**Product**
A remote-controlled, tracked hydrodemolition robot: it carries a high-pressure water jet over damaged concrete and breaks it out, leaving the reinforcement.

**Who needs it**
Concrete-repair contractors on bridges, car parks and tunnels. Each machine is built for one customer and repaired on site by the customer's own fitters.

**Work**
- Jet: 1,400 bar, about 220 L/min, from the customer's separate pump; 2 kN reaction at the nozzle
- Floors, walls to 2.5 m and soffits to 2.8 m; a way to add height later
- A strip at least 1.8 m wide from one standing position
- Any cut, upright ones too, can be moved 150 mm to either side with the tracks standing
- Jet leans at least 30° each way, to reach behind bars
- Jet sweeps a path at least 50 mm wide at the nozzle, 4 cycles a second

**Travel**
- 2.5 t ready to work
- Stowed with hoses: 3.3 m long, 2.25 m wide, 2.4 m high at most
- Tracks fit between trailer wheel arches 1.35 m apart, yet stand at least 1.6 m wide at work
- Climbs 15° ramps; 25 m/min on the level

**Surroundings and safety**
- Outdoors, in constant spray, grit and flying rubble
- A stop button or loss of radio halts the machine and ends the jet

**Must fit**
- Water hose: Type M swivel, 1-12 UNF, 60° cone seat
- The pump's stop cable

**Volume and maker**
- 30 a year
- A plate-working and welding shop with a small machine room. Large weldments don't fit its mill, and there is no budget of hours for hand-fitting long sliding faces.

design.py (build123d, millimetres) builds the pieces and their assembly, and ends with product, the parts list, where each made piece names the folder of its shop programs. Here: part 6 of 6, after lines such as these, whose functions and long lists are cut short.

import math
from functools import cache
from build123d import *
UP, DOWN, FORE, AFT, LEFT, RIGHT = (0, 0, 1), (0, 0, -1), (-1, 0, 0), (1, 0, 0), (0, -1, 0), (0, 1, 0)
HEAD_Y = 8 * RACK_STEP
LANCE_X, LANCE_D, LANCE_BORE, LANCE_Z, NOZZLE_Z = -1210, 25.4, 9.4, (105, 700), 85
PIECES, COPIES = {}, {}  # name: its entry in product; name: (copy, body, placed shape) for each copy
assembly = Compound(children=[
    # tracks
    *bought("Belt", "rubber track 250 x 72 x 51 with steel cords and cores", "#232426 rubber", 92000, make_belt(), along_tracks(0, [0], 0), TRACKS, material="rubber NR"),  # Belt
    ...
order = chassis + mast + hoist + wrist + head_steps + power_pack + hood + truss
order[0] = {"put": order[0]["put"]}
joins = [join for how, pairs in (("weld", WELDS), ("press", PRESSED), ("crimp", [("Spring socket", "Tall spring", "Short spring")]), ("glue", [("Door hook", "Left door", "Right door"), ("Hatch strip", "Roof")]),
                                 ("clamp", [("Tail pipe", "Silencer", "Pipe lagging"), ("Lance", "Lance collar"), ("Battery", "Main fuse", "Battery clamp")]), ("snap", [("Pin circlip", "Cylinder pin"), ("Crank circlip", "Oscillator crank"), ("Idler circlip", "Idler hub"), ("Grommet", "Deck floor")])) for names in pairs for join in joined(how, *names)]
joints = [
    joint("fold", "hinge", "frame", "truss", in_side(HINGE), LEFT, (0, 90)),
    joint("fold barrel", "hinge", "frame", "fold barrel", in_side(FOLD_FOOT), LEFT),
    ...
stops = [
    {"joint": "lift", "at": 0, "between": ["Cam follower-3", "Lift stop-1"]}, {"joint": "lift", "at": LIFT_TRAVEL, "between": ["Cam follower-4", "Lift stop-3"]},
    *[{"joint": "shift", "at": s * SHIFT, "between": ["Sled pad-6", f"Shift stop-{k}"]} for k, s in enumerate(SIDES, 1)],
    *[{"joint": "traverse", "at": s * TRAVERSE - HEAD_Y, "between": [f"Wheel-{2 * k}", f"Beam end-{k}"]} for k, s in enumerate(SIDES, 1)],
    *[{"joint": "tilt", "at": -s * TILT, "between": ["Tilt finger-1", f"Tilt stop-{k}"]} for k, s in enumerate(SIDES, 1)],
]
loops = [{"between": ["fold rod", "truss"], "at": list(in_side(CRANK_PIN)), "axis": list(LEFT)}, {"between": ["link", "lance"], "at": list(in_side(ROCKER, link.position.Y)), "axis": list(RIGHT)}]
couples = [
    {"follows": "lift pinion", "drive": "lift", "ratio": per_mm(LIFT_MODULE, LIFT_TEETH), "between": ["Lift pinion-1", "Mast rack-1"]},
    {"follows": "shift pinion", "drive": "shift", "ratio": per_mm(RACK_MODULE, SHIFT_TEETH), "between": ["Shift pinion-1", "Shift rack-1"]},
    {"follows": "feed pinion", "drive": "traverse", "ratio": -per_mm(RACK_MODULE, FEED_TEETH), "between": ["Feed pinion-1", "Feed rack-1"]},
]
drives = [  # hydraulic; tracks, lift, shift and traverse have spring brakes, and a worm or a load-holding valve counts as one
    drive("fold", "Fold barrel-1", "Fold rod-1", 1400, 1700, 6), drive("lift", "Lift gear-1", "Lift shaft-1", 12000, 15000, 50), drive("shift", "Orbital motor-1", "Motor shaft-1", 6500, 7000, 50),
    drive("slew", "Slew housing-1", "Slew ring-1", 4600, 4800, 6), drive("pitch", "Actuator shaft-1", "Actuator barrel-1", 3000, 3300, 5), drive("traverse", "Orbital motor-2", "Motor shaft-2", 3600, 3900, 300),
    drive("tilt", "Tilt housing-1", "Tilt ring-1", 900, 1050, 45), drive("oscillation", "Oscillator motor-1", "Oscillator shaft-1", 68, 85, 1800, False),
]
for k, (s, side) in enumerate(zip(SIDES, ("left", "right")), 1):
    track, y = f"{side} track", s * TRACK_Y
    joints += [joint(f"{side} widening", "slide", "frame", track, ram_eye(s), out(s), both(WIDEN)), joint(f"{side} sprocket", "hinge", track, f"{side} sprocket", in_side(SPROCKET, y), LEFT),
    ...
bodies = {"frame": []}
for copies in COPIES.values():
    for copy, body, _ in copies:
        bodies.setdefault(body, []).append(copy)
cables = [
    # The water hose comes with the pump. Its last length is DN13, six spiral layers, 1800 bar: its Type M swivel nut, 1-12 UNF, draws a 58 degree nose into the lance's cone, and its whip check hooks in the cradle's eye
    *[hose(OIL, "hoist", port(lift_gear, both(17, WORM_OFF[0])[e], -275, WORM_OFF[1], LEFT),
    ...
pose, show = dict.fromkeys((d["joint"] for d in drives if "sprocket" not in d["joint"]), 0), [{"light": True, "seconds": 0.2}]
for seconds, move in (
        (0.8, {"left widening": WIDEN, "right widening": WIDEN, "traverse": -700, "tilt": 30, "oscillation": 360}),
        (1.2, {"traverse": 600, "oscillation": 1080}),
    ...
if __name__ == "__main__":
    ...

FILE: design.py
    product = {
        "name": "Tracked hydrodemolition robot", "yearly": 30, "pieces": PIECES, "bodies": bodies, "joins": joins, "joints": joints, "stops": stops, "loops": loops, "couples": couples, "drives": drives,
        "tools": [{"on": "Nozzle cap-1", "at": [LANCE_X, HEAD_Y, NOZZLE_Z], "payload_kg": 200}],  # the jet's reaction, 2 kN
        "rolls": {"along": list(FORE), "wheels": [["left sprocket", "Sprocket-1"], ["right sprocket", "Sprocket-2"]]},  # it runs on the belts that they drive
        "order": order,
        "show": show,
        # Rails. 12 V 60 Ah battery and 40 A alternator, behind the isolator; the starter has no fuse. A 25 A fuse at the pole guards the lead to the relay board:
        #   F1 10 A valve rail, through the safety relay, to the controller's 24 valve drivers (1.5 A a coil, five at once);
        #   F2 5 A logic: controller 1 A, receiver 0.25 A, safety relay 0.25 A, beacon 0.5 A, encoders and sensors 0.6 A;
        #   F3 7.5 A run rail, through the safety relay: fuel solenoid, the oil's dump valve, and K1, which works the engine's starter relay.
        # The stop button's two contacts and the receiver's two feed the safety relay's two channels; loss of radio counts as a stop, and only the handset's reset ends one.
        # A stop centres all valves, sets the brakes, dumps the oil's pressure and stops the diesel. The relay's other two paths go to the pump socket, each through a relay contact of the controller:
        # when relay or controller opens them, or the cable is out, the separate water pump opens its dump valve and idles, and the jet ends.
        # The controller closes its two contacts only when the fold reads 0, or when it reads 90 degrees and both lock sensors read 11 mm; once open, they close again only on the handset's reset.
        # The controller frees the lift only when the fold cylinder's sensor reads 90 degrees and both lock sensors read 11 mm,
        # and the fold only when the lift's encoder reads 0 and both lock screws are stowed.
        # Valve sections, with their reliefs in bar: 1, 2 tracks 250; 3, 4 widening 140; 5 fold 180; 6 lift 100; 7 pitch 275; 8 slew 175; 9 shift 160; 10 traverse 85; 11 oscillator 125; 12 tilt 100.
        # The lift, shift, slew, pitch, feed and tilt encoders and the inclination sensor share the CAN trunk; track, fold and lock sensors and tank senders have inputs of their own. The fan runs off the engine's belt.
        "cables": cables,
        "spec": {
            "grams": 2500000, "volts": 12, "size": [None, 2000, None],
            "loads": [{"on": "Nozzle cap-1", "newtons": 2000, "way": list(UP), "at": [LANCE_X, HEAD_Y, NOZZLE_Z]}, {"in": "Lance-1", "bar": 1400}],
            "flows": [{"of": "water", "bar": 1400, "in": [LANCE_X, HEAD_Y, LANCE_Z[1] - 3], "out": [LANCE_X, HEAD_Y, NOZZLE_Z + 3], "bore": 3}],
            "mates": [["Lance-1", "1-12 UNF"]],
        },
    }
